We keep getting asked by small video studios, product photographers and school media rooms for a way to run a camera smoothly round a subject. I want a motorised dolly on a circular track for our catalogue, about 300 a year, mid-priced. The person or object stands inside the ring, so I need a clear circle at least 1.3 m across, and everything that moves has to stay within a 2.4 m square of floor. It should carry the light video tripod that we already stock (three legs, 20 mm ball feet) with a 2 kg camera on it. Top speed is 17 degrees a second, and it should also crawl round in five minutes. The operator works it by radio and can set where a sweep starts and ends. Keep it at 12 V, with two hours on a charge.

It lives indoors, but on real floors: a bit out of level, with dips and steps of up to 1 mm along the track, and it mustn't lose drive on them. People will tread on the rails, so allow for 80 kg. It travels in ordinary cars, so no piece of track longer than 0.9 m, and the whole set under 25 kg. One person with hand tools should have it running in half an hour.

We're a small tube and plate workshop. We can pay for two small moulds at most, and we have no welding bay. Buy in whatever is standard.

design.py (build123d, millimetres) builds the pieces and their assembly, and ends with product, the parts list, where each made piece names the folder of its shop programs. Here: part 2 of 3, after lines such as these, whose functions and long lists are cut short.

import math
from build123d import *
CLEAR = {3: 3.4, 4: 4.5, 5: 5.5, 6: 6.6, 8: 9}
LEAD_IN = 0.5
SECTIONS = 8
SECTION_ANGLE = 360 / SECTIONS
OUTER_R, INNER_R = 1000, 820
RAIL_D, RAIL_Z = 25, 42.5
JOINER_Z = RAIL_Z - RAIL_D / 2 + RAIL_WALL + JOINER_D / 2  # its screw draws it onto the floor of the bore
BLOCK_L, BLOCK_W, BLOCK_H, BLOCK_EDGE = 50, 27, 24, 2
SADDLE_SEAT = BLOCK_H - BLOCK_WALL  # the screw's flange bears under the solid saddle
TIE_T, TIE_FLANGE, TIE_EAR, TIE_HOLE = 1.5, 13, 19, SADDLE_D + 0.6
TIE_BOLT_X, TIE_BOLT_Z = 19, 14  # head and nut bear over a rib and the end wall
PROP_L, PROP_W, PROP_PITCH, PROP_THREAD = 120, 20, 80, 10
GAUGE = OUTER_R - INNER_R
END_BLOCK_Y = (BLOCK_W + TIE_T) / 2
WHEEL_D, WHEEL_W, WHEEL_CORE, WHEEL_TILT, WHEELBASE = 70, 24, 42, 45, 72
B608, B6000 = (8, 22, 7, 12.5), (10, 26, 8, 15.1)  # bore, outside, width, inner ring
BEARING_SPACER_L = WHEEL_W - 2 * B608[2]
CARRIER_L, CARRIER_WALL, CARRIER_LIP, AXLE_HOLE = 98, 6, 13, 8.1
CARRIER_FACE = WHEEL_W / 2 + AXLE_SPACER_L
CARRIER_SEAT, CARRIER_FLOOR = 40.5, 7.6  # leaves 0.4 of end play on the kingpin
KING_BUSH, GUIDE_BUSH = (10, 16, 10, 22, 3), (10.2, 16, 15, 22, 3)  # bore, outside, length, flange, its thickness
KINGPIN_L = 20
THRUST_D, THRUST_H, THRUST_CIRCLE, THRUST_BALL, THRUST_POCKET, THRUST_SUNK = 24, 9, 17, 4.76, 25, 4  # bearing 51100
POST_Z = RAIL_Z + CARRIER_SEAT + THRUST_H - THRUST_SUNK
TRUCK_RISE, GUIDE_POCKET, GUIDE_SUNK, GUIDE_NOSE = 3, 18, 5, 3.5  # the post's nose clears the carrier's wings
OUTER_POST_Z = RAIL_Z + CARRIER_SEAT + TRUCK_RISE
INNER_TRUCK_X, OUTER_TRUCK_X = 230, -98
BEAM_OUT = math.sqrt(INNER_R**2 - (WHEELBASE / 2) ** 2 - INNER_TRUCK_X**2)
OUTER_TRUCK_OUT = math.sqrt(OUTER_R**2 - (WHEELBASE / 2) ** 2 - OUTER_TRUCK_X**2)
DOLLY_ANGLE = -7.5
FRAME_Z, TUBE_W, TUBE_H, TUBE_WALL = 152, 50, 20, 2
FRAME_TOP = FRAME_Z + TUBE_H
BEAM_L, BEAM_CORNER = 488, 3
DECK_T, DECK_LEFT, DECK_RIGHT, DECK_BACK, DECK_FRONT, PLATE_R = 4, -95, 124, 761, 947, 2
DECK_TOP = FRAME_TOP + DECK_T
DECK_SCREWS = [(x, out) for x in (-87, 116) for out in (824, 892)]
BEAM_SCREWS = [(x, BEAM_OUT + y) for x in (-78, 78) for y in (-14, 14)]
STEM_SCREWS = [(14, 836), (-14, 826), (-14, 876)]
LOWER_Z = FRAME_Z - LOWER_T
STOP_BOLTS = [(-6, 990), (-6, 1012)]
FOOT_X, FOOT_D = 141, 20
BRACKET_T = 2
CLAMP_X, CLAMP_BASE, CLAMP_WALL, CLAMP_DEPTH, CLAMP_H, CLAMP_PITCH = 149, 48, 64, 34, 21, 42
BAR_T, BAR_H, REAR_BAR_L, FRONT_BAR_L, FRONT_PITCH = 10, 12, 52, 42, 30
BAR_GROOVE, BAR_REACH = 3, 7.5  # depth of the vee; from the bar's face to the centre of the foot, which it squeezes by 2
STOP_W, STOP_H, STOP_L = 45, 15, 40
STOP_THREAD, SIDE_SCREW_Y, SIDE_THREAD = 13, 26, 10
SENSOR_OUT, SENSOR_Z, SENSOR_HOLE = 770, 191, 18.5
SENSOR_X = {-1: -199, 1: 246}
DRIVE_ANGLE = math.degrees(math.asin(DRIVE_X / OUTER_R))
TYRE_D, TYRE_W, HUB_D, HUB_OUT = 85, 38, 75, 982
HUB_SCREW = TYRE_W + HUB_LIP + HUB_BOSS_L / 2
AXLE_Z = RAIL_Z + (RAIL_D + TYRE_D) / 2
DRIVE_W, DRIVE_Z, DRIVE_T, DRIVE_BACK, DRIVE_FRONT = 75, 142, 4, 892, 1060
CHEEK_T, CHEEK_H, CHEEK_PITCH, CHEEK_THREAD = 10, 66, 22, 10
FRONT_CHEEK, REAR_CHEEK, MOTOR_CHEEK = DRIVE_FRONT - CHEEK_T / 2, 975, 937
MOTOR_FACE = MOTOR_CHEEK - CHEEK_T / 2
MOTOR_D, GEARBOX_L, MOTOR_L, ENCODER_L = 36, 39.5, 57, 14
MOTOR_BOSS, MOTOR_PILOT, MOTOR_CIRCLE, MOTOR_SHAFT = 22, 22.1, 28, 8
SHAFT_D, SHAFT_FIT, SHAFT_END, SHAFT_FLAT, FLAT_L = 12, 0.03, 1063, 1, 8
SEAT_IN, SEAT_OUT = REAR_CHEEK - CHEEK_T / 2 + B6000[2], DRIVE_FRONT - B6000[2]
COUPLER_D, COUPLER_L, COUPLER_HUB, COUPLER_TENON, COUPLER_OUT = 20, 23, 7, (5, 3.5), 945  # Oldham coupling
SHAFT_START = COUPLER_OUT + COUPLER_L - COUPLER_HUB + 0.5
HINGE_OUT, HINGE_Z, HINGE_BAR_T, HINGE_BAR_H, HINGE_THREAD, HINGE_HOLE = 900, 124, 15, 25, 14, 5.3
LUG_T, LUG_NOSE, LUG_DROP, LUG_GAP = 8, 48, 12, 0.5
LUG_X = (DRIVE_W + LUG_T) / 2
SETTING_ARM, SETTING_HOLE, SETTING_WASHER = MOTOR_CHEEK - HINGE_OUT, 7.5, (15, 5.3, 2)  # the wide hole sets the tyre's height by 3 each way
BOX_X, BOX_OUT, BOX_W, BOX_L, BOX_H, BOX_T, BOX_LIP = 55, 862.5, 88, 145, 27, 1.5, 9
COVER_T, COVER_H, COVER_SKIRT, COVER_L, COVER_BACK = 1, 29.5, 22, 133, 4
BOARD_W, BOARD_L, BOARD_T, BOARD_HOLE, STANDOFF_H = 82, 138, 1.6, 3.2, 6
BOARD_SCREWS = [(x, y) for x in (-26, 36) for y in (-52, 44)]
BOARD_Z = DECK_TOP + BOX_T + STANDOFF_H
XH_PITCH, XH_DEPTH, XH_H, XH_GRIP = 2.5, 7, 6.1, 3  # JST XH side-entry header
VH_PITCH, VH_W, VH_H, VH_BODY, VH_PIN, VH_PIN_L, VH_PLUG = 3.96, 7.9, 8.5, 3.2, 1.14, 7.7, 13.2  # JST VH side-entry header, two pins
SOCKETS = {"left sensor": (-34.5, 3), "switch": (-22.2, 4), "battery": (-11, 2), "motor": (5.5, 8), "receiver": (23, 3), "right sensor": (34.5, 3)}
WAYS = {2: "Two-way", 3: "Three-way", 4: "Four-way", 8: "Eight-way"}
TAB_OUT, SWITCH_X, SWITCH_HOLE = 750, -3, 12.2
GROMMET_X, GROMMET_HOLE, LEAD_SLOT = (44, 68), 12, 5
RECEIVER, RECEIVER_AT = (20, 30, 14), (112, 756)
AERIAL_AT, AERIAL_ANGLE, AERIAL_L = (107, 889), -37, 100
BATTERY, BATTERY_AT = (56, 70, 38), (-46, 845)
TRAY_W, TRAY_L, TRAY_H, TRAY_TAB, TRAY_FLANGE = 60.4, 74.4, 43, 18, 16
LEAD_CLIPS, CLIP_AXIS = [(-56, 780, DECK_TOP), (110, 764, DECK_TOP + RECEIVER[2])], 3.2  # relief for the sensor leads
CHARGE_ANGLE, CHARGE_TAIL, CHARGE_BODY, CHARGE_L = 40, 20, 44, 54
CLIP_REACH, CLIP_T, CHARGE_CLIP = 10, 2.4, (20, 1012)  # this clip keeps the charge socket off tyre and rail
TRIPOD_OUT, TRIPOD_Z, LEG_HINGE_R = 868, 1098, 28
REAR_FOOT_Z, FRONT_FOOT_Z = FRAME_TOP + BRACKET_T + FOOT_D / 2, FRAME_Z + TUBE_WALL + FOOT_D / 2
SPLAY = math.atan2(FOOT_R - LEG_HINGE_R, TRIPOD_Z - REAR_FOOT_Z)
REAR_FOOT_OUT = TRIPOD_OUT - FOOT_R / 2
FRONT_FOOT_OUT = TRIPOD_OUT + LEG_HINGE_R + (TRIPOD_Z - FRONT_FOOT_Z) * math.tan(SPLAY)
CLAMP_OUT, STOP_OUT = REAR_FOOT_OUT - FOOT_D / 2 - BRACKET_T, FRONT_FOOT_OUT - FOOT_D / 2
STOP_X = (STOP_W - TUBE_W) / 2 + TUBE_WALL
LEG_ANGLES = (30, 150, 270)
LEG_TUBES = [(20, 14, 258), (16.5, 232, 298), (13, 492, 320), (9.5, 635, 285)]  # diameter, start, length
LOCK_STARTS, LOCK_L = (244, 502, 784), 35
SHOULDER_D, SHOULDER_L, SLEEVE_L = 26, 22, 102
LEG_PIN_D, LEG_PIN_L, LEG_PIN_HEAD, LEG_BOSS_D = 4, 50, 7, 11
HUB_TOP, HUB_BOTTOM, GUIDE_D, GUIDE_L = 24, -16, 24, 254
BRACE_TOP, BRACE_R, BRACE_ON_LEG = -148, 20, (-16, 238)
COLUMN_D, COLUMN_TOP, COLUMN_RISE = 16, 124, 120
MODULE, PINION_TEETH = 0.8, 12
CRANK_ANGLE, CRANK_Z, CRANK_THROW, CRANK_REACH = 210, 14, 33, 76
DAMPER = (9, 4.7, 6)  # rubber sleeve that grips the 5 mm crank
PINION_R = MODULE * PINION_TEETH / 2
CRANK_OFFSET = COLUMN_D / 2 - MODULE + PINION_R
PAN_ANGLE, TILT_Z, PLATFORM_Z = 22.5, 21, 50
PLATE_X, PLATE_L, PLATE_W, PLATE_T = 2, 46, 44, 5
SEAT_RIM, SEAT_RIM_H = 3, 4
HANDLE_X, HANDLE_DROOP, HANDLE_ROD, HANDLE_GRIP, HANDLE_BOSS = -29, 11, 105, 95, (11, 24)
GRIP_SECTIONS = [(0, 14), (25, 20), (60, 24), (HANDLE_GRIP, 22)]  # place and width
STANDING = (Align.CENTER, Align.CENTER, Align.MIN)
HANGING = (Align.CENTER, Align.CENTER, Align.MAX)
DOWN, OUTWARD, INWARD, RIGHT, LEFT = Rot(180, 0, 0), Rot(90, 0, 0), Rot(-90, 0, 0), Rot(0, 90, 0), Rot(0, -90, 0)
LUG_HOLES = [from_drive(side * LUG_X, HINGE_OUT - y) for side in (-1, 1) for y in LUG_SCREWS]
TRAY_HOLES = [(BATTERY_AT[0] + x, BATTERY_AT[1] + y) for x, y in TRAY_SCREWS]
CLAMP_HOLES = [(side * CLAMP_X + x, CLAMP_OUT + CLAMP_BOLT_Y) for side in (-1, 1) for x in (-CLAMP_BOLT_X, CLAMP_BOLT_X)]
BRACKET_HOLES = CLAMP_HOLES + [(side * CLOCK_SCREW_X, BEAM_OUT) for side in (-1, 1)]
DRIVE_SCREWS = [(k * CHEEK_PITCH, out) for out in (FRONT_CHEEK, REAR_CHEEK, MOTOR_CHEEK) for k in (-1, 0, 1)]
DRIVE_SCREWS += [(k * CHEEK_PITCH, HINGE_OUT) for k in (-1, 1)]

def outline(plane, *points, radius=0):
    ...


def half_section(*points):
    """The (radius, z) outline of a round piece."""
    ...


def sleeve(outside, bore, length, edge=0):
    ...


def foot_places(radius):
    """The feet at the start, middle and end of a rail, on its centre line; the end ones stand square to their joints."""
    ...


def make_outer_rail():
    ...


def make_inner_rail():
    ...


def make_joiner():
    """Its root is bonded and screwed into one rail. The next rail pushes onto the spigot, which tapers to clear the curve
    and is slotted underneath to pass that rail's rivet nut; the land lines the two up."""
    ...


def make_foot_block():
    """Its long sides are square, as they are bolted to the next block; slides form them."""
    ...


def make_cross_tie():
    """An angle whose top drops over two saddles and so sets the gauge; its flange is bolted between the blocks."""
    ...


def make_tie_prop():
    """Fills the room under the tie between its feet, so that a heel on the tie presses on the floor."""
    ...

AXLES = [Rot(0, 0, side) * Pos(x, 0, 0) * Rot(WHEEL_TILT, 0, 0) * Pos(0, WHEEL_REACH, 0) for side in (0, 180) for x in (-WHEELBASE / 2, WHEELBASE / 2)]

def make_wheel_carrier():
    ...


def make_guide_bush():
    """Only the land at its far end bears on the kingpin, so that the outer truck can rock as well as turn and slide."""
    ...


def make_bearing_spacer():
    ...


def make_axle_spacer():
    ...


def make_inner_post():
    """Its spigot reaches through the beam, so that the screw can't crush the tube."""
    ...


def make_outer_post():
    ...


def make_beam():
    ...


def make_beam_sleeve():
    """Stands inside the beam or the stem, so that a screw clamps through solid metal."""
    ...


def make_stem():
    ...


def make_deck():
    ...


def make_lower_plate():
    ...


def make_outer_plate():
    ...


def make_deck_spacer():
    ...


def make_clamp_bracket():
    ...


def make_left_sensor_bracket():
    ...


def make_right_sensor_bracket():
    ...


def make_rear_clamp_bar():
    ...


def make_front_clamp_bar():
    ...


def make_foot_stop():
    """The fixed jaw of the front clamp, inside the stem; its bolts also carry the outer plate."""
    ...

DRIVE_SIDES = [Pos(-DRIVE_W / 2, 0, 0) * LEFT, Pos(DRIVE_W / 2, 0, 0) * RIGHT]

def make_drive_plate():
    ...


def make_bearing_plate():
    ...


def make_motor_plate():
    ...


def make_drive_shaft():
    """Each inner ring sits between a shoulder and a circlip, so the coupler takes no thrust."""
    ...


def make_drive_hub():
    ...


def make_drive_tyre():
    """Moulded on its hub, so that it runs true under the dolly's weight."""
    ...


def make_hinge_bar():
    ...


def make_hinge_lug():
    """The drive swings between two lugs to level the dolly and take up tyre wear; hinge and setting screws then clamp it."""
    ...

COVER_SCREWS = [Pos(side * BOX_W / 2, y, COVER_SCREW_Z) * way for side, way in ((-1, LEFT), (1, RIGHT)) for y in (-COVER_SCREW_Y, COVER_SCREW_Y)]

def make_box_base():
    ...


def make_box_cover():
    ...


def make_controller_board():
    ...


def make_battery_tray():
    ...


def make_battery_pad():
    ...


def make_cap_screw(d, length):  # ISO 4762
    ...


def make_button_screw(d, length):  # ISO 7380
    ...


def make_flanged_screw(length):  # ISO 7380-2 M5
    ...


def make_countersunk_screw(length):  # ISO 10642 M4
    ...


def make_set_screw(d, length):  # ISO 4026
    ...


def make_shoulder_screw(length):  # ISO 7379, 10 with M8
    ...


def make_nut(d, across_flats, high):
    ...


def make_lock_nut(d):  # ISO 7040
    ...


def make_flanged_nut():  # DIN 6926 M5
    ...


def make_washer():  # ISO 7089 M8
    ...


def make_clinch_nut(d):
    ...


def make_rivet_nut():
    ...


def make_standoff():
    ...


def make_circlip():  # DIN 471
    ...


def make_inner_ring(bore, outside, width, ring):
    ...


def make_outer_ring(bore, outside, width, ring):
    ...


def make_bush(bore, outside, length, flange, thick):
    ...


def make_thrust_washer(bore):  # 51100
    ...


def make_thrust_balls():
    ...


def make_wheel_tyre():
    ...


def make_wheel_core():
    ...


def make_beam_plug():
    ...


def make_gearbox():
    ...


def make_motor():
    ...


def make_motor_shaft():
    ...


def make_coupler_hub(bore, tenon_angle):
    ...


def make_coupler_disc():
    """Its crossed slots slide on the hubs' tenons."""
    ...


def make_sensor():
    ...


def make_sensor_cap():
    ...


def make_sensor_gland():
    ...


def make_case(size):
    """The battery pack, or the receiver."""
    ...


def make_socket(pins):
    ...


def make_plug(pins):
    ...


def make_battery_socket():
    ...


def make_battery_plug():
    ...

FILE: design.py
def make_main_switch():
    with BuildPart() as switch:
        revolve(half_section((0, 9), (4, 9), (5, 8), (5, 5), (7, 5), (7.5, 4), (7.5, 0), (6, 0), (6, -10), (5.3, -10), (5.3, -16), (0, -16)))
        with Locations((0, 0, -16)), GridLocations(3.6, 0, 2, 1):
            Box(0.6, 2.8, 4, align=HANGING)
    return switch.part


def make_grommet():
    with BuildPart() as grommet:
        Cylinder(GROMMET_HOLE / 2 + 2, 2, align=STANDING)
        fillet(grommet.edges().sort_by(Axis.Z)[-1], 0.8)
        Cylinder(GROMMET_HOLE / 2, DECK_T, align=HANGING)
        with Locations((0, 0, -DECK_T)):
            Cone(GROMMET_HOLE / 2 - 0.5, GROMMET_HOLE / 2 + 0.6, 2.5, align=HANGING)  # barb
        Hole(GROMMET_HOLE / 2 - 1.5)
    return grommet.part


def make_cable_clip():
    with BuildPart() as clip:
        with BuildSketch(Plane.XZ):
            with Locations((-5, 0)):
                Rectangle(CLIP_REACH + 5, CLIP_T, align=Align.MIN)
            with Locations((CLIP_REACH, CLIP_AXIS)):
                Circle(CLIP_AXIS)
                Circle(2, mode=Mode.SUBTRACT)
        extrude(amount=5, both=True)
        Hole(5.3 / 2)
    return clip.part


def make_lead_clip():
    with BuildPart() as clip:
        with BuildSketch(Plane.YZ), Locations((0, CLIP_AXIS)):
            Circle(3)
            Circle(2, mode=Mode.SUBTRACT)
            Rectangle(2.8, 4, align=(Align.CENTER, Align.MIN), mode=Mode.SUBTRACT)
        extrude(amount=2.5, both=True)
        Box(10, 10, 1, align=STANDING)
    return clip.part


def make_aerial():
    with BuildPart() as aerial:
        Cylinder(5, 4, align=HANGING)
        with Locations(Pos(0, 0, -2) * RIGHT):
            Cylinder(1.8, AERIAL_L, align=STANDING)
        Hole(CLEAR[4] / 2)
    return aerial.part


def make_charge_socket():
    with BuildPart() as body:
        revolve(half_section((0, 0), (2.8, 0), (4, 12), (5, 14), (5, CHARGE_BODY), (0, CHARGE_BODY)))
    return body.part


def make_charge_barrel():  # takes a charger's 5.5 x 2.1 x 9.5 plug, centre plus
    with BuildPart() as barrel:
        with Locations((0, 0, CHARGE_L)):
            Cylinder(4.5, CHARGE_L - CHARGE_BODY, align=HANGING)
            CounterSinkHole(5.7 / 2, 5.7 / 2 + LEAD_IN, 9.5, 90)
        with Locations((0, 0, CHARGE_BODY)):
            Cylinder(1, 8, align=STANDING)  # centre pin, sunk behind the mouth
    return barrel.part


# ---------------------------------------------------------------- tripod, bought complete

CRANK = Rot(0, 0, CRANK_ANGLE) * Pos(0, CRANK_OFFSET, CRANK_Z) * RIGHT
CRANK_DAMPER = CRANK * Pos(0, 0, 22)
COLUMN_LOCK = Pos(0, COLUMN_D / 2, CRANK_Z + 3) * INWARD
LEVEL = Rot(0, 0, -30) * Pos(26, 0, 8)
LEG = Pos(LEG_HINGE_R, 0, 0) * Rot(0, -math.degrees(SPLAY), 0)


def make_tripod_hub():
    with BuildPart() as hub:
        revolve(half_section((0, HUB_BOTTOM), (14, HUB_BOTTOM), (14, -9), (33, -9), (35, -7), (35, 5), (32, 8), (21, 8), (18, 13), (18, HUB_TOP - 2), (16, HUB_TOP), (0, HUB_TOP)))
        with Locations(CRANK * Pos(0, 0, -6)):
            Cylinder(8, 38, align=STANDING)  # gear case
        with PolarLocations(LEG_HINGE_R, 3, LEG_ANGLES[0]):
            Cylinder(LEG_BOSS_D / 2, LEG_PIN_L, rotation=(90, 0, 0))
            Cylinder(LEG_PIN_D / 2, LEG_PIN_L, rotation=(90, 0, 0), mode=Mode.SUBTRACT)
        with PolarLocations(LEG_HINGE_R, 3, LEG_ANGLES[0]), Locations((2, 0, 10.5)):
            Box(31, SHOULDER_D, 40, align=HANGING, mode=Mode.SUBTRACT)  # forks for the legs
        with Locations(CRANK):
            Cylinder(PINION_R + MODULE + 0.2, 5.2, mode=Mode.SUBTRACT)
            Cylinder(2.55, 40, align=STANDING, mode=Mode.SUBTRACT)
        with Locations(CRANK_DAMPER):
            Cylinder(DAMPER[0] / 2, DAMPER[2], align=STANDING, mode=Mode.SUBTRACT)
        with Locations(COLUMN_LOCK * Pos(0, 0, -1)):
            Cylinder(5 / 2, 20, align=STANDING, mode=Mode.SUBTRACT)
        Hole(COLUMN_D / 2 + 0.05)
    return hub.part


def make_spirit_level():
    with BuildPart() as level:
        Cylinder(5, 3, align=STANDING)
        fillet(level.edges().sort_by(Axis.Z)[-1], 2)
    return level.part


def make_column_lock():
    with BuildPart() as screw:
        Cylinder(5 / 2, 14, align=STANDING)
        with Locations((0, 0, 14)):
            Cylinder(7, 10, align=STANDING)
            with PolarLocations(8, 8):
                Cylinder(1.8, 10, align=STANDING, mode=Mode.SUBTRACT)
    return screw.part


def make_column_guide():
    with BuildPart() as guide:
        Cylinder(GUIDE_D / 2, GUIDE_L, align=HANGING)
        Hole(GUIDE_D / 2 - 1, GUIDE_L - 2)
    return guide.part


def make_brace_collar():
    with BuildPart() as collar:
        Cylinder(GUIDE_D / 2 + 3, 18)
        with PolarLocations(BRACE_R - 3, 3, LEG_ANGLES[0]):
            Box(12, 8, 10)
        with PolarLocations(BRACE_R, 3, LEG_ANGLES[0]):
            Box(9, 3, 20, mode=Mode.SUBTRACT)
        Hole(GUIDE_D / 2)
    return collar.part


def make_brace():
    foot = (LEG * Pos(BRACE_ON_LEG[0], 0, -BRACE_ON_LEG[1])).position
    with BuildPart() as brace:
        with BuildSketch(Plane.XZ):
            SlotCenterPoint(((BRACE_R + foot.X) / 2, (BRACE_TOP + foot.Z) / 2), (BRACE_R, BRACE_TOP), 8.5)
        extrude(amount=1.5, both=True)
    return brace.part


def make_leg_shoulder():
    with BuildPart() as shoulder:
        Cylinder(10, SHOULDER_D, rotation=(90, 0, 0))
        fillet(shoulder.edges().filter_by(GeomType.CIRCLE), 2)
        revolve(half_section((0, 6), (8, 6), (SHOULDER_D / 2 - 0.5, 0), (SHOULDER_D / 2 - 0.5, -SHOULDER_L), (0, -SHOULDER_L)))
        with Locations((0, 0, -LEG_TUBES[0][1])):
            Cylinder(LEG_TUBES[0][0] / 2, SHOULDER_L, align=HANGING, mode=Mode.SUBTRACT)
        with Locations(OUTWARD):
            Hole(LEG_PIN_D / 2)
    return shoulder.part


def make_leg_pin():
    with BuildPart() as pin:
        Cylinder(LEG_PIN_D / 2, LEG_PIN_L)
        with Locations(Pos(0, 0, LEG_PIN_L / 2), Pos(0, 0, -LEG_PIN_L / 2) * DOWN):
            Cylinder(LEG_PIN_HEAD / 2, 1.5, align=STANDING)
        rims = pin.edges().filter_by(GeomType.CIRCLE).sort_by(Axis.Z)
        fillet([rims[0], rims[-1]], 1.2)
    return pin.part


def make_leg_sleeve():
    return sleeve(SHOULDER_D, LEG_TUBES[0][0], SLEEVE_L, 1)


def make_leg_tube(stage):
    d, _, length = LEG_TUBES[stage]
    return sleeve(d, d - 1.8, length)


def make_leg_lock(stage):
    """The collar on the end of one tube that grips the next."""
    (d, start, length), inner = LEG_TUBES[stage], LEG_TUBES[stage + 1][0]
    with BuildPart() as lock:
        with BuildSketch(), Locations((1, -2)):
            RectangleRounded(d + 7, d + 15, d / 2)
        extrude(amount=-LOCK_L)
        chamfer(lock.edges().group_by(Axis.Z)[0] + lock.edges().group_by(Axis.Z)[-1], 1.5)
        if stage == 0:
            with Locations((BRACE_ON_LEG[0], 0, LOCK_STARTS[0] - BRACE_ON_LEG[1] + 4)):
                Box(10, 8, 18, align=HANGING)  # fork for the brace
                Box(12, 3, 9, align=HANGING, mode=Mode.SUBTRACT)
        CounterBoreHole(inner / 2, d / 2, start + length - LOCK_STARTS[stage])
    return lock.part


def make_lock_lever():
    with BuildPart() as lever:
        extrude(outline(Plane.XZ, (0, -4), (0, -31), (2, -31), (4, -12), (4, -4), radius=0.8), amount=8, both=True)
    return lever.part


def make_tripod_foot():
    with BuildPart() as foot:
        Sphere(FOOT_D / 2)
        Cylinder(6, 14, align=STANDING)
        Cylinder(LEG_TUBES[-1][0] / 2, 14, align=STANDING, mode=Mode.SUBTRACT)
    return foot.part


def make_column():
    """A tube with a rack cut in its +y side, a spigot for the head and a stop ring at its foot."""
    stop, step, slope = HUB_BOTTOM - COLUMN_RISE, math.pi * MODULE, math.tan(math.radians(20))
    pitch_line, half_gap = COLUMN_D / 2 - MODULE, step / 4 + 0.04
    with BuildPart() as column:
        revolve(half_section((5, stop - 10), (10.8, stop - 10), (10.8, stop), (COLUMN_D / 2, stop), (COLUMN_D / 2, COLUMN_TOP), (5, COLUMN_TOP),
                             (5, COLUMN_TOP + 9), (6.5, COLUMN_TOP + 9), (6.5, COLUMN_TOP + 12), (0, COLUMN_TOP + 12), (0, COLUMN_TOP - 4), (5, COLUMN_TOP - 4)))
        with BuildSketch(Plane.YZ.offset(-3)):
            flank = [(y, half_gap + y * slope) for y in (-1.25 * MODULE, 1.25 * MODULE)]
            with Locations(*[(pitch_line, CRANK_Z + k * step) for k in range(-int(COLUMN_RISE / step) - 3, int((COLUMN_TOP - HUB_TOP) / step) + 4)]):
                Polygon(*[(y, -z) for y, z in flank], *reversed(flank), align=None)
        extrude(amount=6, mode=Mode.SUBTRACT)
    return column.part


def make_pinion():
    base, root, tip = PINION_R * math.cos(math.radians(20)), PINION_R - 1.25 * MODULE, PINION_R + MODULE
    involute = lambda r: math.tan(math.acos(base / r)) - math.acos(base / r)
    half_tooth = lambda r: math.degrees(math.pi / 2 / PINION_TEETH + involute(PINION_R) - involute(max(r, base)))
    with BuildPart() as pinion:
        with BuildSketch(mode=Mode.PRIVATE) as tooth:
            left, right = ([Vector(r, 0).rotate(Axis.Z, side * half_tooth(r)) for r in (root - 0.5, base, (base + tip) / 2, tip)] for side in (1, -1))
            with BuildLine():
                Polyline(left[1], left[0], right[0], right[1])
                ThreePointArc(*right[1:])
                Line(right[3], left[3])
                ThreePointArc(*left[1:])
            make_face()
        with BuildSketch():
            Circle(root)
            with PolarLocations(0, PINION_TEETH):
                add(tooth.sketch)
            Circle(2.5, mode=Mode.SUBTRACT)
        extrude(amount=2.5, both=True)
    return pinion.part


def make_crank():
    with BuildPart() as crank:
        with BuildLine(Plane.XZ):
            FilletPolyline((0, -2.5), (0, 36), (8, 46), (16, CRANK_REACH - 5), (CRANK_THROW, CRANK_REACH - 4), (CRANK_THROW, CRANK_REACH), radius=3)
        with BuildSketch(Plane.XY.offset(-2.5)):
            Circle(2.5)
        sweep()
    return crank.part


def make_crank_damper():
    return sleeve(*DAMPER)


def make_crank_knob():
    with BuildPart() as knob:
        revolve(half_section((0, 0), (5, 0), (6.5, 2), (6.5, 7), (4.5, 10), (5.5, 24), (4, 26), (0, 26)))
    return knob.part


def make_pan_body():
    with BuildPart() as body:
        with Locations(Pos(-1, 0, TILT_Z) * RIGHT):
            Cylinder(14, 38)
        revolve(half_section((0, 0), (13, 0), (15, 2), (15, 8), (12, 18), (0, 18)))
        revolve(half_section((0, 0), (5.05, 0), (5.05, 9), (6.55, 9), (6.55, 12.1), (0, 12.1)), mode=Mode.SUBTRACT)
        with Locations(Pos(0, 0, TILT_Z) * RIGHT):
            Hole(6.05)
    return body.part


def make_tilt_knob():
    with BuildPart() as knob:
        Cylinder(13.5, 29, align=STANDING)
        fillet(knob.edges().sort_by(Axis.Z)[-1], 4)
        with Locations((0, 0, 12)), PolarLocations(14.5, 12):
            Cylinder(2, 20, align=STANDING, mode=Mode.SUBTRACT)
        Hole(6, 10)
    return knob.part


HANDLE = Pos(HANDLE_X, 0, TILT_Z) * Rot(90 + HANDLE_DROOP, 0, 0)


def make_tilt_platform():
    with BuildPart() as platform:
        with Locations((-31, 0, PLATFORM_Z - 3)):
            Box(22, 28, 43, align=HANGING)  # cheek that the handle clamps
        fillet(platform.edges(), 5)
        with BuildSketch(Plane.XY.offset(PLATFORM_Z)), Locations((7, 0)):
            RectangleRounded(66, 54, 8)
        extrude(amount=-14, taper=8)
        with BuildSketch(Plane.XY.offset(PLATFORM_Z)), Locations((PLATE_X, 0)):
            RectangleRounded(PLATE_L + 1 + 2 * SEAT_RIM, PLATE_W + 1 + 2 * SEAT_RIM, 8)
            RectangleRounded(PLATE_L + 1, PLATE_W + 1, 5, mode=Mode.SUBTRACT)
            Rectangle(PLATE_L, PLATE_W - 10, align=(Align.MIN, Align.CENTER), mode=Mode.SUBTRACT)
        extrude(amount=SEAT_RIM_H)  # rim round the camera plate, open at the release lever
        with Locations(Pos(4, 0, TILT_Z) * RIGHT):
            Cylinder(6, 48)  # trunnion
        with Locations(HANDLE):
            Cylinder(HANDLE_BOSS[0] / 2, HANDLE_BOSS[1], align=STANDING)
            Cylinder(3, 30, align=STANDING, mode=Mode.SUBTRACT)
    return platform.part


def make_camera_plate():
    with BuildPart() as plate:
        with BuildSketch():
            RectangleRounded(PLATE_L, PLATE_W, 5)
        extrude(amount=PLATE_T, taper=15)
        Hole(6.35 / 2)
    return plate.part


def make_camera_screw():  # 1/4-20 UNC, 4.5 proud, ISO 1222
    with BuildPart() as screw:
        Cylinder(6.35 / 2, PLATE_T + 4.5, align=STANDING)
        chamfer(screw.edges().sort_by(Axis.Z)[-1], LEAD_IN)
    return screw.part


def make_release_lever():
    with BuildPart() as lever:
        side = outline(Plane.XZ, (26, 0), (41, 0), (48, -10), (57, -10), (62, -6), (44, 4), (26, 4), radius=1)
        extrude(side, amount=8, both=True)
    return lever.part


def make_handle_rod():
    with BuildPart() as rod:
        Cylinder(3, HANDLE_ROD + 20, align=STANDING)
    return rod.part


def make_handle_grip():
    with BuildPart() as grip:
        for z, wide in GRIP_SECTIONS:
            with BuildSketch(Plane.XY.offset(z)):
                RectangleRounded(wide, wide, 0.35 * wide)
        loft()
        Cylinder(3, 20, align=STANDING, mode=Mode.SUBTRACT)
    return grip.part


# ---------------------------------------------------------------- places

DOLLY = Rot(0, 0, DOLLY_ANGLE)
RISE, FALL = (0, 0, 1), (0, 0, -1)


def at(across, out, z):
    return DOLLY * Pos(across, -out, z)


def drive(x, out, z):
    return DOLLY * Rot(0, 0, DRIVE_ANGLE) * Pos(x, -out, z)


def axle(out):
    return drive(0, out, AXLE_Z) * OUTWARD


def ring(sections):
    return Rot(0, 0, SECTION_ANGLE * sections)


def up(z):
    return Pos(0, 0, z)


def spot(place):
    return [round(v, 4) for v in place.position]


def way(place, x=0, y=0, z=1):
    return [round(v, 6) for v in (place * Pos(x, y, z)).position - place.position]


def rolling_ratio(wheel):
    """Turns of a skate wheel in one lap."""
    tread = (wheel * Pos(0, -WHEEL_D / 2, 0)).position
    return round(math.copysign(2 * math.hypot(tread.X, tread.Y) / WHEEL_D, -tread.dot(Vector(way(wheel)))), 2)


def named(piece, numbers):
    return [f"{piece}-{k}" for k in (range(1, numbers + 1) if isinstance(numbers, int) else numbers)]


def first(*pieces):
    return [f"{piece}-1" for piece in pieces]


def put(copies, source=None, travel=60):
    step = {"put": [copies] if isinstance(copies, str) else copies}
    return step | ({"from": source, "travel": travel} if source else {})


def hinge(name, on, place, **more):
    return {"name": name, "type": "hinge", "on": on, "moves": name, "at": spot(place), "axis": way(place)} | more


def made(name, material, finish):
    return {name: {"folder": name.lower().replace(" ", "_"), "material": material, "finish": finish}}


def bright(standard):
    return {"bought": standard, "finish": "zinc steel"}


def unit(sold_as, material, finish, grams, **more):
    return {"bought": sold_as, "material": material, "finish": finish, "grams": grams} | more


def thread(male, d, pitch, start, end, x=0, y=0):
    return {"male": male, "d": d, "pitch": pitch, "from": [x, y, start], "to": [x, y, end]}


def header_place(name):
    """The middle of a header's mouth on the board's rear edge, as (across, out, z)."""
    return BOX_X + SOCKETS[name][0], BOX_OUT - BOARD_L / 2, BOARD_Z + BOARD_T + (VH_H if name == "battery" else XH_H) / 2


def lead(d, finish, socket, route, on_arm=0, aside=0):
    """A cable from one of the board's plugs through places (across, out, z), each with its heading; the last on_arm of them lie on the drive."""
    if socket:
        x, out, z = header_place(socket)
        route = [((x + aside, out - (VH_PLUG - VH_PIN_L if socket == "battery" else XH_GRIP), z), (0, -1, 0)), *route]
    bodies = ["chassis"] * (len(route) - on_arm) + ["drive arm"] * on_arm
    through = [[body, spot(at(*place)), way(DOLLY, *Vector(x, -out, z).normalized())] for body, (place, (x, out, z)) in zip(bodies, route)]
    return {"d": d, "finish": finish, "through": through}


def hank(across, out, low, high, side, turns=3, radius=15):
    """Spare cable in upright loops about two centres; it comes in falling, and leaves rising on that side."""
    loop = [(-1, high, FALL), (-1, low, FALL), (0, low - radius, (side, 0, 0)), (1, low, RISE), (1, high, RISE), (0, high + radius, (-side, 0, 0))]
    return [((across + side * x * radius, out + 0.7 * k, z), heading) for k, (x, z, heading) in enumerate((loop * turns)[:-1])]


if __name__ == "__main__":
    RAILS = (OUTER_R, INNER_R)
    blocks = [ring(k) * place * Rot(0, 0, 180 * (r == OUTER_R)) for k in range(SECTIONS) for r in RAILS for place in foot_places(r)]
    joiners = [ring(k + 1) * Pos(r, 0, JOINER_Z) * Rot(0, 0, -math.degrees(END_BLOCK_Y / r) / 2) * INWARD for k in range(SECTIONS) for r in RAILS]
    tie_bolts = [ring(k + 1) * Pos(r, 0, TIE_BOLT_Z) * OUTWARD for k in range(SECTIONS) for r in (OUTER_R - TIE_BOLT_X, INNER_R + TIE_BOLT_X)]
    props = [ring(k + 1) * Pos(INNER_R + GAUGE / 2, -END_BLOCK_Y, 0) for k in range(SECTIONS)]
    pivots = [(-INNER_TRUCK_X, BEAM_OUT), (INNER_TRUCK_X, BEAM_OUT), (OUTER_TRUCK_X, OUTER_TRUCK_OUT)]
    trucks = [at(x, out, RAIL_Z) * Rot(0, 0, math.degrees(math.atan2(x, out))) for x, out in pivots]
    bush_seats = [truck * up(CARRIER_SEAT - CARRIER_FLOOR) * DOWN for truck in trucks]
    kingpin_seats = [POST_Z + THRUST_SUNK] * 2 + [OUTER_POST_Z + GUIDE_SUNK]
    wheels = [truck * place for truck in trucks for place in AXLES]
    wheel_bearings = [wheel * up(z) for wheel in wheels for z in (-WHEEL_W / 2, BEARING_SPACER_L / 2)]
    sleeves = [at(*place, FRAME_Z) for place in BRACKET_HOLES] + [at(*place, FRAME_Z + TUBE_WALL) for place in BEAM_SCREWS + STEM_SCREWS]
    clamps = [at(side * CLAMP_X, CLAMP_OUT, FRAME_TOP) for side in (-1, 1)]
    bars = [at(side * CLAMP_X, REAR_FOOT_OUT + BAR_REACH, REAR_FOOT_Z) * INWARD for side in (-1, 1)] + [at(0, FRONT_FOOT_OUT + BAR_REACH, FRONT_FOOT_Z) * INWARD]
    bar_pitches = (CLAMP_PITCH, CLAMP_PITCH, FRONT_PITCH)
    sensors = [at(SENSOR_X[side], SENSOR_OUT + BRACKET_T, SENSOR_Z) * OUTWARD for side in (-1, 1)]
    hinge_ends, setting_ends = ([drive(0, out, HINGE_Z) * side * up(LUG_T) for side in DRIVE_SIDES] for out in (HINGE_OUT, MOTOR_CHEEK))
    coupler_hubs = [axle(COUPLER_OUT), axle(COUPLER_OUT + COUPLER_L) * DOWN]
    shaft_bearings = [axle(SEAT_OUT), axle(SEAT_IN - B6000[2])]
    box, board, tray = at(BOX_X, BOX_OUT, DECK_TOP), at(BOX_X, BOX_OUT, BOARD_Z), at(*BATTERY_AT, LOWER_Z - TRAY_H)
    sockets = {n: [at(*header_place(name)) * INWARD for name, (_, pins) in SOCKETS.items() if pins == n] for n in WAYS}
    charge_clip = drive(*CHARGE_CLIP, DRIVE_Z + DRIVE_T) * Rot(0, 0, CHARGE_ANGLE)
    charge = charge_clip * Pos(CLIP_REACH, -CHARGE_TAIL, CLIP_AXIS) * OUTWARD
    clip = at(*DECK_SCREWS[0], DECK_TOP)
    side_screw = at(-TUBE_W / 2, STOP_OUT - SIDE_SCREW_Y, FRAME_Z + TUBE_WALL + STOP_H / 2) * LEFT
    tripod = at(0, TRIPOD_OUT, TRIPOD_Z)
    legs = [tripod * Rot(0, 0, turn) * LEG for turn in LEG_ANGLES]
    feet = [leg * up((z - TRIPOD_Z) / math.cos(SPLAY)) for leg, z in zip(legs, (REAR_FOOT_Z, REAR_FOOT_Z, FRONT_FOOT_Z))]
    head = tripod * up(COLUMN_TOP) * Rot(0, 0, PAN_ANGLE)
    camera = head * Pos(PLATE_X, 0, PLATFORM_Z)

    def copies(piece, places):
        return [place * piece for place in places]

    def leg_tubes(stage):
        return copies(make_leg_tube(stage), [leg * up(-sum(LEG_TUBES[stage][1:])) for leg in legs])

    def leg_locks(stage):
        return copies(make_leg_lock(stage), [leg * up(-LOCK_STARTS[stage]) for leg in legs])

    assembly = Compound(children=[
        *copies(make_outer_rail(), [ring(k) * up(RAIL_Z) for k in range(SECTIONS)]),  # Outer rail
        *copies(make_inner_rail(), [ring(k) * up(RAIL_Z) for k in range(SECTIONS)]),  # Inner rail
        *copies(make_joiner(), joiners),  # Joiner
        *copies(make_rivet_nut(), [block * up(RAIL_Z - RAIL_D / 2) * DOWN for k, block in enumerate(blocks, 1) if k % 3]),  # Rivet nut
        *copies(make_foot_block(), blocks),  # Foot block
        *copies(make_flanged_screw(20), [block * up(SADDLE_SEAT) * DOWN for block in blocks]),  # Foot screw
        *copies(make_cross_tie(), [ring(k + 1) * Pos(INNER_R + GAUGE / 2, 0, 0) for k in range(SECTIONS)]),  # Cross tie
        *copies(make_tie_prop(), props),  # Tie prop
        *copies(make_button_screw(4, 10), [prop * Pos(x * PROP_PITCH / 2, 0, BLOCK_H + TIE_T) for prop in props for x in (-1, 1)]),  # Prop screw
        *copies(make_flanged_screw(65), [bolt * up(BLOCK_W + TIE_T / 2) for bolt in tie_bolts]),  # Tie bolt
        *copies(make_flanged_nut(), [bolt * DOWN * up(BLOCK_W + TIE_T / 2) for bolt in tie_bolts]),  # Tie nut

        *copies(make_wheel_carrier(), trucks),  # Wheel carrier
        *copies(make_bush(*KING_BUSH), bush_seats[:2]),  # Kingpin bush
        bush_seats[2] * make_guide_bush(),  # Guide bush-1
        *copies(make_thrust_washer(11), [truck * up(CARRIER_SEAT) for truck in trucks[:2]]),  # Thrust housing washer
        *copies(make_thrust_balls(), [truck * up(CARRIER_SEAT + THRUST_H / 2) for truck in trucks[:2]]),  # Thrust balls
        *copies(make_thrust_washer(10), [truck * up(CARRIER_SEAT + THRUST_H) * DOWN for truck in trucks[:2]]),  # Thrust shaft washer
        *copies(make_shoulder_screw(KINGPIN_L), [truck * up(z - RAIL_Z) * DOWN for truck, z in zip(trucks, kingpin_seats)]),  # Kingpin
        *copies(make_wheel_tyre(), wheels),  # Wheel tyre
        *copies(make_wheel_core(), wheels),  # Wheel core
        *copies(make_inner_ring(*B608), wheel_bearings),  # Wheel bearing inner ring
        *copies(make_outer_ring(*B608), wheel_bearings),  # Wheel bearing outer ring
        *copies(make_bearing_spacer(), [wheel * up(-BEARING_SPACER_L / 2) for wheel in wheels]),  # Bearing spacer
        *copies(make_axle_spacer(), [wheel * up(z) for wheel in wheels for z in (WHEEL_W / 2, -CARRIER_FACE)]),  # Axle spacer
        *copies(make_button_screw(8, 45), [wheel * up(CARRIER_FACE + CARRIER_WALL) for wheel in wheels]),  # Axle bolt
        *copies(make_lock_nut(8), [wheel * DOWN * up(CARRIER_FACE) for wheel in wheels]),  # Axle nut
        *copies(make_inner_post(), [at(*pivot, POST_Z) for pivot in pivots[:2]]),  # Inner post
        at(*pivots[2], OUTER_POST_Z) * make_outer_post(),  # Outer post-1
        at(*pivots[2], FRAME_Z) * make_washer(),  # Post washer-1
        *copies(make_button_screw(8, 20), [at(*pivot, FRAME_TOP + BRACKET_T) for pivot in pivots[:2]] + [at(*pivots[2], FRAME_Z + 1.6)]),  # Post screw

        at(0, BEAM_OUT, FRAME_Z + TUBE_H / 2) * make_beam(),  # Beam-1
        *copies(make_beam_plug(), [at(0, BEAM_OUT, FRAME_Z + TUBE_H / 2) * turn * up(BEAM_L / 2) for turn in (LEFT, RIGHT)]),  # Beam plug
        at(0, BEAM_OUT, FRAME_Z + TUBE_H / 2) * make_stem(),  # Stem-1
        at(0, BEAM_OUT, FRAME_TOP) * make_deck(),  # Deck-1
        at(0, BEAM_OUT, LOWER_Z) * make_lower_plate(),  # Lower plate-1
        at(0, BEAM_OUT, FRAME_Z - DECK_T) * make_outer_plate(),  # Outer plate-1
        *copies(make_deck_spacer(), [at(*place, FRAME_Z) for place in DECK_SCREWS]),  # Deck spacer
        *copies(make_button_screw(5, 30), [at(*place, DECK_TOP) for place in DECK_SCREWS[1:]]),  # Deck screw
        clip * make_cable_clip(),  # Cable clip-1
        clip * up(CLIP_T) * make_button_screw(5, 35),  # Clip screw-1
        *copies(make_countersunk_screw(30), [at(*place, DECK_TOP - 0.12) for place in BEAM_SCREWS + STEM_SCREWS]),  # Frame screw
        *copies(make_clamp_bracket(), clamps),  # Clamp bracket
        *copies(make_clinch_nut(5), [clamp * Pos(x * CLAMP_PITCH / 2, 0, REAR_FOOT_Z - FRAME_TOP) * INWARD for clamp in clamps for x in (-1, 1)]),  # Clamp nut
        *copies(make_button_screw(4, 30), [at(*place, FRAME_TOP + BRACKET_T) for place in BRACKET_HOLES]),  # Bracket bolt
        *copies(make_beam_sleeve(), sleeves),  # Beam sleeve
        *copies(make_lock_nut(4), [at(*place, FRAME_Z) * DOWN for place in BRACKET_HOLES]),  # Bracket nut
        *copies(make_rear_clamp_bar(), bars[:2]),  # Rear clamp bar
        bars[2] * make_front_clamp_bar(),  # Front clamp bar-1
        *copies(make_cap_screw(5, 35), [bar * Pos(x * pitch / 2, 0, -BAR_T) * DOWN for bar, pitch in zip(bars, bar_pitches) for x in (-1, 1)]),  # Clamp screw
        at(STOP_X, STOP_OUT, FRAME_Z + TUBE_WALL) * make_foot_stop(),  # Foot stop-1
        *copies(make_button_screw(5, 30), [at(*place, FRAME_Z + TUBE_WALL + STOP_H) for place in STOP_BOLTS]),  # Stop bolt
        *copies(make_lock_nut(5), [at(*place, FRAME_Z - DECK_T) * DOWN for place in STOP_BOLTS]),  # Stop nut
        side_screw * make_cap_screw(5, 10),  # Side screw-1

        drive(0, HINGE_OUT, DRIVE_Z) * make_drive_plate(),  # Drive plate-1
        *copies(make_bearing_plate(), [axle(FRONT_CHEEK), axle(REAR_CHEEK) * Rot(0, 180, 0)]),  # Bearing plate
        axle(MOTOR_CHEEK) * Rot(0, 180, 0) * make_motor_plate(),  # Motor plate-1
        *copies(make_button_screw(4, 12), [drive(*place, DRIVE_Z + DRIVE_T) for place in DRIVE_SCREWS]),  # Drive screw
        *copies(make_inner_ring(*B6000), shaft_bearings),  # Shaft bearing inner ring
        *copies(make_outer_ring(*B6000), shaft_bearings),  # Shaft bearing outer ring
        axle(SHAFT_START) * make_drive_shaft(),  # Drive shaft-1
        *copies(make_circlip(), [axle(DRIVE_FRONT), shaft_bearings[1] * DOWN]),  # Shaft circlip
        axle(HUB_OUT) * make_drive_hub(),  # Drive hub-1
        axle(HUB_OUT) * make_drive_tyre(),  # Drive tyre-1
        axle(HUB_OUT + HUB_SCREW) * RIGHT * up(SHAFT_D / 2 - SHAFT_FLAT + 8) * make_set_screw(6, 8),  # Hub set screw-1
        coupler_hubs[0] * make_coupler_hub(MOTOR_SHAFT, 0),  # Coupler motor hub-1
        coupler_hubs[0] * up(COUPLER_HUB) * make_coupler_disc(),  # Coupler disc-1
        coupler_hubs[1] * make_coupler_hub(B6000[0], 90),  # Coupler shaft hub-1
        *copies(make_set_screw(4, 6), [hub * Pos(d / 2 - SHAFT_FLAT + 6, 0, COUPLER_HUB / 2) * RIGHT for hub, d in zip(coupler_hubs, (MOTOR_SHAFT, B6000[0]))]),  # Coupler set screw
        axle(MOTOR_FACE) * make_gearbox(),  # Gearbox-1
        axle(MOTOR_FACE - GEARBOX_L) * make_motor(),  # Motor-1
        axle(MOTOR_FACE) * make_motor_shaft(),  # Motor shaft-1
        *copies(make_cap_screw(3, 16), [axle(MOTOR_FACE + CHEEK_T) * place for place in PolarLocations(MOTOR_CIRCLE / 2, 4, 45)]),  # Motor screw
        drive(0, HINGE_OUT, DRIVE_Z) * make_hinge_bar(),  # Hinge bar-1

        *copies(make_hinge_lug(), [drive(side * LUG_X, HINGE_OUT, HINGE_Z) * Plane.YZ.location for side in (-1, 1)]),  # Hinge lug
        *copies(make_button_screw(5, 20), hinge_ends),  # Hinge screw
        *copies(sleeve(*SETTING_WASHER), setting_ends),  # Setting washer
        *copies(make_button_screw(5, 20), [end * up(SETTING_WASHER[2]) for end in setting_ends]),  # Setting screw
        *copies(make_countersunk_screw(14), [at(*place, FRAME_Z - 0.12) for place in LUG_HOLES]),  # Lug screw

        at(-INNER_TRUCK_X, SENSOR_OUT, FRAME_TOP) * make_left_sensor_bracket(),  # Left sensor bracket-1
        at(INNER_TRUCK_X, SENSOR_OUT, FRAME_TOP) * make_right_sensor_bracket(),  # Right sensor bracket-1
        *copies(make_sensor(), sensors),  # Sensor
        *copies(make_sensor_cap(), sensors),  # Sensor cap
        *copies(make_sensor_gland(), sensors),  # Sensor gland
        *copies(make_nut(18, 24, 4), [sensor * up(z) for sensor in sensors for z in (0, -BRACKET_T - 4)]),  # Sensor nut
        box * make_box_base(),  # Box base-1
        box * make_box_cover(),  # Box cover-1
        *copies(make_clinch_nut(3), [box * place * DOWN * up(BOX_T) for place in COVER_SCREWS]),  # Cover nut
        *copies(make_button_screw(3, 6), [box * place * up(COVER_T) for place in COVER_SCREWS]),  # Cover screw
        *copies(make_standoff(), [box * Pos(*place, BOX_T) for place in BOARD_SCREWS]),  # Standoff
        board * make_controller_board(),  # Controller board-1
        *copies(make_button_screw(3, 5), [board * Pos(*place, BOARD_T) for place in BOARD_SCREWS]),  # Board screw
        *copies(make_battery_socket(), sockets[2]),  # Two-way socket
        *copies(make_socket(3), sockets[3]),  # Three-way socket
        *copies(make_socket(4), sockets[4]),  # Four-way socket
        *copies(make_socket(8), sockets[8]),  # Eight-way socket
        *copies(make_battery_plug(), sockets[2]),  # Two-way plug
        *copies(make_plug(3), sockets[3]),  # Three-way plug
        *copies(make_plug(4), sockets[4]),  # Four-way plug
        *copies(make_plug(8), sockets[8]),  # Eight-way plug
        at(SWITCH_X, TAB_OUT, DECK_TOP) * make_main_switch(),  # Main switch-1
        at(SWITCH_X, TAB_OUT, FRAME_TOP) * DOWN * make_nut(12, 14, 2),  # Switch nut-1
        *copies(make_grommet(), [at(x, TAB_OUT, DECK_TOP) for x in GROMMET_X]),  # Grommet
        at(*RECEIVER_AT, DECK_TOP) * make_case(RECEIVER),  # Receiver-1
        *copies(make_lead_clip(), [at(*place) for place in LEAD_CLIPS]),  # Lead clip
        at(*AERIAL_AT, LOWER_Z) * Rot(0, 0, AERIAL_ANGLE) * make_aerial(),  # Aerial-1
        at(*AERIAL_AT, LOWER_Z - 4) * DOWN * make_button_screw(4, 10),  # Aerial screw-1
        tray * make_battery_tray(),  # Battery tray-1
        tray * up(BOX_T) * make_battery_pad(),  # Battery pad-1
        tray * up(TRAY_H - BATTERY[2]) * make_case(BATTERY),  # Battery-1
        *copies(make_button_screw(4, 6), [at(*place, LOWER_Z - BOX_T) * DOWN for place in TRAY_HOLES]),  # Tray screw
        charge_clip * make_cable_clip(),  # Charge clip-1
        charge_clip * up(CLIP_T) * make_button_screw(5, 8),  # Charge clip screw-1
        charge * make_charge_socket(),  # Charge socket-1
        charge * make_charge_barrel(),  # Charge barrel-1

        tripod * make_tripod_hub(),  # Tripod hub-1
        tripod * LEVEL * make_spirit_level(),  # Spirit level-1
        tripod * COLUMN_LOCK * make_column_lock(),  # Column lock-1
        tripod * CRANK_DAMPER * make_crank_damper(),  # Crank damper-1
        tripod * up(HUB_BOTTOM) * make_column_guide(),  # Column guide-1
        tripod * up(BRACE_TOP) * make_brace_collar(),  # Brace collar-1
        *copies(make_brace(), [tripod * Rot(0, 0, turn) for turn in LEG_ANGLES]),  # Brace
        *copies(make_leg_shoulder(), legs),  # Leg shoulder
        *copies(make_leg_pin(), [leg * OUTWARD for leg in legs]),  # Leg pin
        *copies(make_leg_sleeve(), [leg * up(-SHOULDER_L - SLEEVE_L) for leg in legs]),  # Leg sleeve
        *leg_tubes(0),  # First leg tube
        *leg_tubes(1),  # Second leg tube
        *leg_tubes(2),  # Third leg tube
        *copies(make_leg_tube(3), feet),  # Fourth leg tube
        *leg_locks(0),  # Upper leg lock
        *leg_locks(1),  # Middle leg lock
        *leg_locks(2),  # Lower leg lock
        *copies(make_lock_lever(), [leg * Pos(tube[0] / 2 + 4.5, -2, -z) for leg in legs for tube, z in zip(LEG_TUBES, LOCK_STARTS)]),  # Lock lever
        *copies(make_tripod_foot(), feet),  # Tripod foot
        tripod * Rot(0, 0, CRANK_ANGLE) * make_column(),  # Column-1
        tripod * CRANK * make_pinion(),  # Pinion-1
        tripod * CRANK * make_crank(),  # Crank-1
        tripod * CRANK * Pos(CRANK_THROW, 0, CRANK_REACH) * make_crank_knob(),  # Crank knob-1
        head * make_pan_body(),  # Pan body-1
        head * make_tilt_platform(),  # Tilt platform-1
        head * Pos(18, 0, TILT_Z) * RIGHT * make_tilt_knob(),  # Tilt knob-1
        camera * make_camera_plate(),  # Camera plate-1
        camera * make_camera_screw(),  # Camera screw-1
        head * Pos(0, -8, PLATFORM_Z) * make_release_lever(),  # Release lever-1
        head * HANDLE * make_handle_rod(),  # Handle rod-1
        head * HANDLE * up(HANDLE_ROD) * make_handle_grip(),  # Handle grip-1
    ])

    ABOVE, BELOW = [0, 0, 1], [0, 0, -1]
    FRONT, BACK = way(DOLLY, 0, -1, 0), way(DOLLY, 0, 1, 0)
    NOSE, TAIL, FLANK = way(axle(0)), way(axle(0), z=-1), way(axle(0), 1, 0, 0)
    rails = [f"{piece}-{k}" for k in range(1, SECTIONS + 1) for piece in ("Outer rail", "Inner rail")]
    bushes = [*named("Kingpin bush", 2), "Guide bush-1"]
    coupler = first("Coupler motor hub", "Coupler disc", "Coupler shaft hub")

    def section_steps(k):
        """A section leaves the works with its joiners, its tie and all six feet on, and they stay on."""
        own = range(6 * k - 5, 6 * k + 1)
        steps = [put(f"Cross tie-{k}"), put(f"Tie prop-{k}", BELOW), put(named("Prop screw", [2 * k - 1, 2 * k]), ABOVE),
                 put(named("Foot block", own[2::3]), BELOW)]
        for n, piece in ((2 * k - 1, "Outer rail"), (2 * k, "Inner rail")):
            fitted = [put(f"{piece}-{k}"), put(named("Rivet nut", [2 * n - 1, 2 * n]), BELOW), put(f"Joiner-{n}", way(joiners[n - 1]))]
            steps += [{"group": f"rail {n}", "steps": fitted}, put(f"@rail {n}", ABOVE)]
        return {"group": f"section {k}", "steps": [*steps, put(named("Foot screw", own[2::3]), BELOW),
                                                   *[put(named(piece, [n for n in own if n % 3]), BELOW) for piece in ("Foot block", "Foot screw")]]}

    def joint_steps(k):
        """Two level bolts draw the joint at the end of section k shut, as the track lies on the floor."""
        pair = [2 * k - 1, 2 * k]
        return [put(named("Tie bolt", pair), way(ring(k), 0, -1, 0), 75), put(named("Tie nut", pair), way(ring(k), 0, 1, 0), 20)]

    def half_steps(start):
        steps = [section_steps(start), put(f"@section {start}")]
        for k in range(start + 1, start + SECTIONS // 2):
            steps += [section_steps(k), put(f"@section {k}", way(ring(k - 1), 0, 1, 0)), *joint_steps(k - 1)]
        return {"group": f"half {start}", "steps": steps}

    def bearing(piece, k):
        return [f"{piece} bearing inner ring-{k}", f"{piece} bearing outer ring-{k}"]

    def wheel_steps(k):
        inside, outside = way(wheels[k - 1]), way(wheels[k - 1], z=-1)
        wheel = [put([f"Wheel core-{k}", f"Wheel tyre-{k}"]), put(bearing("Wheel", 2 * k - 1), outside),
                 put(f"Bearing spacer-{k}", inside), put(bearing("Wheel", 2 * k), inside)]
        return [put(f"Axle spacer-{2 * k - 1}", outside), {"group": f"wheel {k}", "steps": wheel}, put(f"@wheel {k}", outside),
                put(f"Axle spacer-{2 * k}", outside), put(f"Axle nut-{k}", outside)]

    def truck_steps(k):
        numbers = range(4 * k - 3, 4 * k + 1)
        steps = [put(f"Wheel carrier-{k}"), put(bushes[k - 1], BELOW), *[put(f"Axle bolt-{n}", way(wheels[n - 1])) for n in numbers],
                 *[step for n in numbers for step in wheel_steps(n)]]
        thrust = [put([f"Thrust {part}-{k}" for part in ("shaft washer", "balls", "housing washer")], BELOW)] if k < 3 else []
        return [*thrust, {"group": f"truck {k}", "steps": steps}, put(f"@truck {k}", BELOW), put(f"Kingpin-{k}", BELOW)]

    def hinge_steps(k):
        outside = way(hinge_ends[k - 1])
        return [put(f"{piece}-{k}", outside) for piece in ("Hinge lug", "Hinge screw", "Setting washer", "Setting screw")]

    def arm_steps(k, bracket):
        """Post, sensor and foot clamp at one end of the beam."""
        pair = [2 * k - 1, 2 * k]
        sensor = [put([f"Sensor-{k}", f"Sensor cap-{k}", f"Sensor gland-{k}"]), put(f"Sensor nut-{2 * k - 1}", BACK)]
        bolted = lambda numbers: [put(named("Bracket bolt", numbers), ABOVE), put(named("Beam sleeve", numbers), BELOW), put(named("Bracket nut", numbers), BELOW)]
        return [put(bracket, ABOVE), *bolted([len(CLAMP_HOLES) + k]), put(f"Inner post-{k}", BELOW), put(f"Post screw-{k}", ABOVE),
                {"group": f"sensor {k}", "steps": sensor}, put(f"@sensor {k}", FRONT), put(f"Sensor nut-{2 * k}", BACK),
                {"group": f"clamp {k}", "steps": [put(f"Clamp bracket-{k}"), put(named("Clamp nut", pair), BACK)]},
                put(f"@clamp {k}", ABOVE), *bolted(pair)]

    drive_steps = [
        put("Drive hub-1"), {"put": ["Drive tyre-1"], "in_place": "poured"}, put("Drive shaft-1", NOSE, 110), put("Hub set screw-1", FLANK),
        {"group": "front bearing", "steps": [put("Bearing plate-1"), put(bearing("Shaft", 1), NOSE)]}, put("@front bearing", NOSE), put("Shaft circlip-1", NOSE),
        {"group": "rear bearing", "steps": [put("Bearing plate-2"), put(bearing("Shaft", 2), TAIL)]}, put("@rear bearing", TAIL),
        put("Shaft circlip-2", TAIL), put(coupler, TAIL),
        {"group": "motor", "steps": [put("Motor plate-1"), put(first("Gearbox", "Motor", "Motor shaft"), TAIL), put(named("Motor screw", 4), NOSE)]},
        put("@motor", TAIL), put(named("Coupler set screw", 2), FLANK), put("Drive plate-1", ABOVE), put("Hinge bar-1", FLANK, 90),
        put(named("Drive screw", len(DRIVE_SCREWS)), ABOVE), *hinge_steps(1), *hinge_steps(2)]
    plugs = [copy for n, word in WAYS.items() for copy in named(f"{word} plug", len(sockets[n]))]
    headers = [plug.replace("plug", "socket") for plug in plugs]
    dolly_steps = [
        put("Lower plate-1"), {"group": "drive", "steps": drive_steps}, put("@drive", BELOW, 120), put(named("Lug screw", 4), ABOVE),
        put("Beam-1", ABOVE), put("Beam plug-1", way(DOLLY, -1, 0, 0)), put("Beam plug-2", way(DOLLY, 1, 0, 0)),
        {"group": "stem", "steps": [put("Stem-1"), put("Foot stop-1", FRONT, 100), put("Side screw-1", way(side_screw)), put("Outer plate-1", BELOW),
                                    put(named("Stop bolt", 2), ABOVE), put(named("Stop nut", 2), BELOW)]},
        put("@stem", ABOVE), put(named("Beam sleeve", len(sleeves))[len(BRACKET_HOLES):] + named("Deck spacer", 4), ABOVE),
        {"group": "deck", "steps": [put("Deck-1"), put(named("Grommet", 2), ABOVE), put("Main switch-1", ABOVE), put("Switch nut-1", BELOW)]},
        put("@deck", ABOVE), put(named("Frame screw", 7) + named("Deck screw", 3), ABOVE), put("Cable clip-1", ABOVE), put("Clip screw-1", ABOVE),
        *arm_steps(1, "Left sensor bracket-1"), *arm_steps(2, "Right sensor bracket-1"),
        put("Outer post-1", BELOW), put("Post washer-1", ABOVE), put("Post screw-3", ABOVE), *truck_steps(1), *truck_steps(2), *truck_steps(3),
        {"group": "box", "steps": [put("Box base-1"), *[put(f"Cover nut-{k}", way(box * place, z=-1), 10) for k, place in enumerate(COVER_SCREWS, 1)]]},
        put("@box", ABOVE), put(named("Standoff", 4), ABOVE),
        {"group": "board", "steps": [put("Controller board-1"), put(headers, ABOVE)]}, {"put": ["@board"], "path": [[0, 0, 3.5], [200 * v for v in BACK]]},
        put(named("Board screw", 4), ABOVE), put("Box cover-1", ABOVE), *[put(f"Cover screw-{k}", way(box * place), 10) for k, place in enumerate(COVER_SCREWS, 1)],
        put("Receiver-1", ABOVE), put(named("Lead clip", 2), ABOVE), put("Aerial-1", BELOW), put("Aerial screw-1", BELOW),
        {"group": "battery", "steps": [put("Battery tray-1"), put("Battery pad-1", ABOVE), put("Battery-1", ABOVE)]},
        put("@battery", BELOW), put(named("Tray screw", 4), BELOW), put(plugs, BACK, 15),
        put(first("Charge socket", "Charge barrel"), ABOVE), put("Charge clip-1", ABOVE), put("Charge clip screw-1", ABOVE)]

    TRIPOD = "video tripod with rack column and pan head, 3 kg"
    tripod_parts = {  # copies, material, finish, grams
        "Tripod hub": (1, "PA6-GF30", "black plastic", 60), "Spirit level": (1, "acrylic", "#b5cf6b plastic", 1), "Column lock": (1, "steel and PA6", "black plastic", 4),
        "Column guide": (1, "aluminium", "black paint", 48), "Brace collar": (1, "PA6", "black plastic", 7), "Brace": (3, "aluminium", "black paint", 7),
        "Leg shoulder": (3, "PA6-GF30", "black plastic", 15), "Leg pin": (3, "steel", "blackened steel", 5), "Leg sleeve": (3, "foam", "#30353a rubber", 4),
        "First leg tube": (3, "aluminium", "black paint", 38), "Second leg tube": (3, "aluminium", "black paint", 35),
        "Third leg tube": (3, "aluminium", "black paint", 30), "Fourth leg tube": (3, "aluminium", "black paint", 19),
        "Upper leg lock": (3, "PA6", "black plastic", 20), "Middle leg lock": (3, "PA6", "black plastic", 17), "Lower leg lock": (3, "PA6", "black plastic", 14),
        "Crank damper": (1, "rubber", "black rubber", 0.3), "Lock lever": (9, "PA6", "black plastic", 2), "Tripod foot": (3, "rubber", "black rubber", 5),
        "Column": (1, "aluminium", "black paint", 80), "Pinion": (1, "steel", "steel", 2), "Crank": (1, "steel", "blackened steel", 15),
        "Crank knob": (1, "ABS", "black plastic", 3), "Pan body": (1, "ABS", "black plastic", 25), "Tilt platform": (1, "ABS", "black plastic", 70),
        "Tilt knob": (1, "ABS", "black plastic", 14), "Camera plate": (1, "ABS", "dark grey plastic", 10), "Camera screw": (1, "steel", "chrome", 3),
        "Release lever": (1, "ABS", "black plastic", 4), "Handle rod": (1, "steel", "chrome", 28), "Handle grip": (1, "ABS", "#4a525c plastic", 28)}
    ALLOY, SHEET, STEEL, MILD, STRONG = "aluminium 6061-T6", "aluminium 5052-H32", "steel DC01", "mild steel S235", "structural steel S355"
    BLACK, SLATE, SILVER = "black anodised", "#454d59 anodised", "aluminium"
    MOTOR = "planetary gear motor 36 mm, 12 V, 110 rpm, 1.5 N m, 2 A, with Hall encoder"
    WHEEL, THRUST = "skate wheel 70 x 24, 82A", "thrust ball bearing 51100, 10 x 24 x 9"
    SENSOR, CHARGE = "diffuse photoelectric sensor M18, reach adjustable from 30 to 800 mm, 5 V, 25 mA, NPN", "DC in-line cable socket 5.5 x 2.1, female, 24 V, 3 A"
    OILED = "sintered bronze SINT-A50, oil-soaked"
    COUPLER = "Oldham coupling 20 x 23, bores 8 and 10, 1.5 N m, 1 mm offset, 2 deg"
    ARM_SWING = round(math.degrees((SETTING_HOLE - 5) / 2 / SETTING_ARM), 2)
    LIFT_OFF = 60  # the dolly only stands on the rails, which steer its trucks; lifted clear, the trucks swing freely
    clipped = [(x, out, z + CLIP_AXIS) for x, out, z in LEAD_CLIPS]
    charge_end = [((x, -y, z), (math.tan(math.radians(CHARGE_ANGLE + DRIVE_ANGLE)), 1, 0))
                  for x, y, z in (spot(DOLLY.inverse() * charge * up(back)) for back in (-CHARGE_TAIL - 6, 0))]

    product = {
        "name": "Motorised camera dolly on a circular track",
        "yearly": 300,
        "pieces": {
            **made("Outer rail", "stainless steel 304", "polished stainless steel"), **made("Inner rail", "stainless steel 304", "polished stainless steel"),
            **made("Joiner", ALLOY, SILVER), **made("Foot block", "PA6-GF30", "black plastic"), **made("Cross tie", STEEL, "black paint"), **made("Tie prop", "PA6", "black plastic"),
            **made("Wheel carrier", "aluminium 6063-T6", BLACK), **made("Bearing spacer", ALLOY, SILVER), **made("Axle spacer", ALLOY, SILVER),
            **made("Inner post", ALLOY, SILVER), **made("Outer post", ALLOY, SILVER), **made("Guide bush", "acetal (POM)", "black plastic"),
            **made("Beam", MILD, "black paint"), **made("Beam sleeve", ALLOY, SILVER), **made("Stem", "aluminium 6063-T6", SILVER),
            **made("Deck", ALLOY, SLATE), **made("Lower plate", ALLOY, BLACK), **made("Outer plate", MILD, "#454d59 paint"), **made("Deck spacer", ALLOY, SILVER),
            **made("Clamp bracket", STRONG, "black paint"), **made("Rear clamp bar", ALLOY, SILVER), **made("Front clamp bar", ALLOY, SILVER),
            **made("Foot stop", ALLOY, BLACK), **made("Left sensor bracket", STRONG, "black paint"), **made("Right sensor bracket", STRONG, "black paint"),
            **made("Drive plate", MILD, "black paint"), **made("Bearing plate", ALLOY, BLACK), **made("Motor plate", ALLOY, BLACK),
            **made("Drive shaft", "stainless steel 303", "stainless steel"),
            **made("Drive hub", ALLOY, SILVER), **made("Drive tyre", "rubber NBR", "#c9d3e0 rubber"),
            **made("Hinge bar", ALLOY, BLACK), **made("Hinge lug", ALLOY, SILVER),
            **made("Box base", SHEET, SILVER), **made("Box cover", SHEET, SILVER), **made("Controller board", "FR4", "black plastic"),
            **made("Battery tray", SHEET, SILVER), **made("Battery pad", "foam", "black foam"),

            "Tie bolt": unit("flanged button screw M5 x 65, ISO 7380-2", "zinc steel", "zinc steel", 11.2, threads=[thread(True, 5, 0.8, 0, -65)]),
            "Tie nut": unit("flanged nylon-insert lock nut M5, smooth, class 8, DIN 6926", "zinc steel", "zinc steel", 2.1, threads=[thread(False, 5, 0.8, 0, 5.2)]),
            "Prop screw": bright("ISO7380 M4x10"),
            "Axle bolt": bright("ISO7380 M8x45"), "Axle nut": {"bought": "ISO7040 M8"},
            "Post screw": bright("ISO7380 M8x20"), "Post washer": {"bought": "ISO7089 M8"},
            "Deck screw": bright("ISO7380 M5x30"), "Clip screw": bright("ISO7380 M5x35"),
            "Frame screw": {"bought": "ISO10642 M4x30", "finish": "blackened steel"}, "Lug screw": {"bought": "ISO10642 M4x14"},
            "Bracket bolt": bright("ISO7380 M4x30"), "Bracket nut": {"bought": "ISO10511 M4"}, "Clamp nut": {"bought": "CLINCH M5"},
            "Clamp screw": bright("ISO4762 M5x35"), "Stop bolt": bright("ISO7380 M5x30"), "Stop nut": {"bought": "ISO7040 M5"}, "Side screw": bright("ISO4762 M5x10"),
            "Drive screw": bright("ISO7380 M4x12"), "Motor screw": bright("ISO4762 M3x16"),
            "Hinge screw": bright("ISO7380 M5x20"), "Setting screw": bright("ISO7380 M5x20"), "Charge clip screw": {"bought": "ISO7380 M5x8", "finish": "blackened steel"},
            "Hub set screw": {"bought": "ISO4026 M6x8"}, "Coupler set screw": {"bought": "ISO4026 M4x6"},
            "Cover nut": {"bought": "CLINCH M3"}, "Cover screw": bright("ISO7380 M3x6"),
            "Board screw": bright("ISO7380 M3x5"), "Aerial screw": bright("ISO7380 M4x10"), "Tray screw": bright("ISO7380 M4x6"),
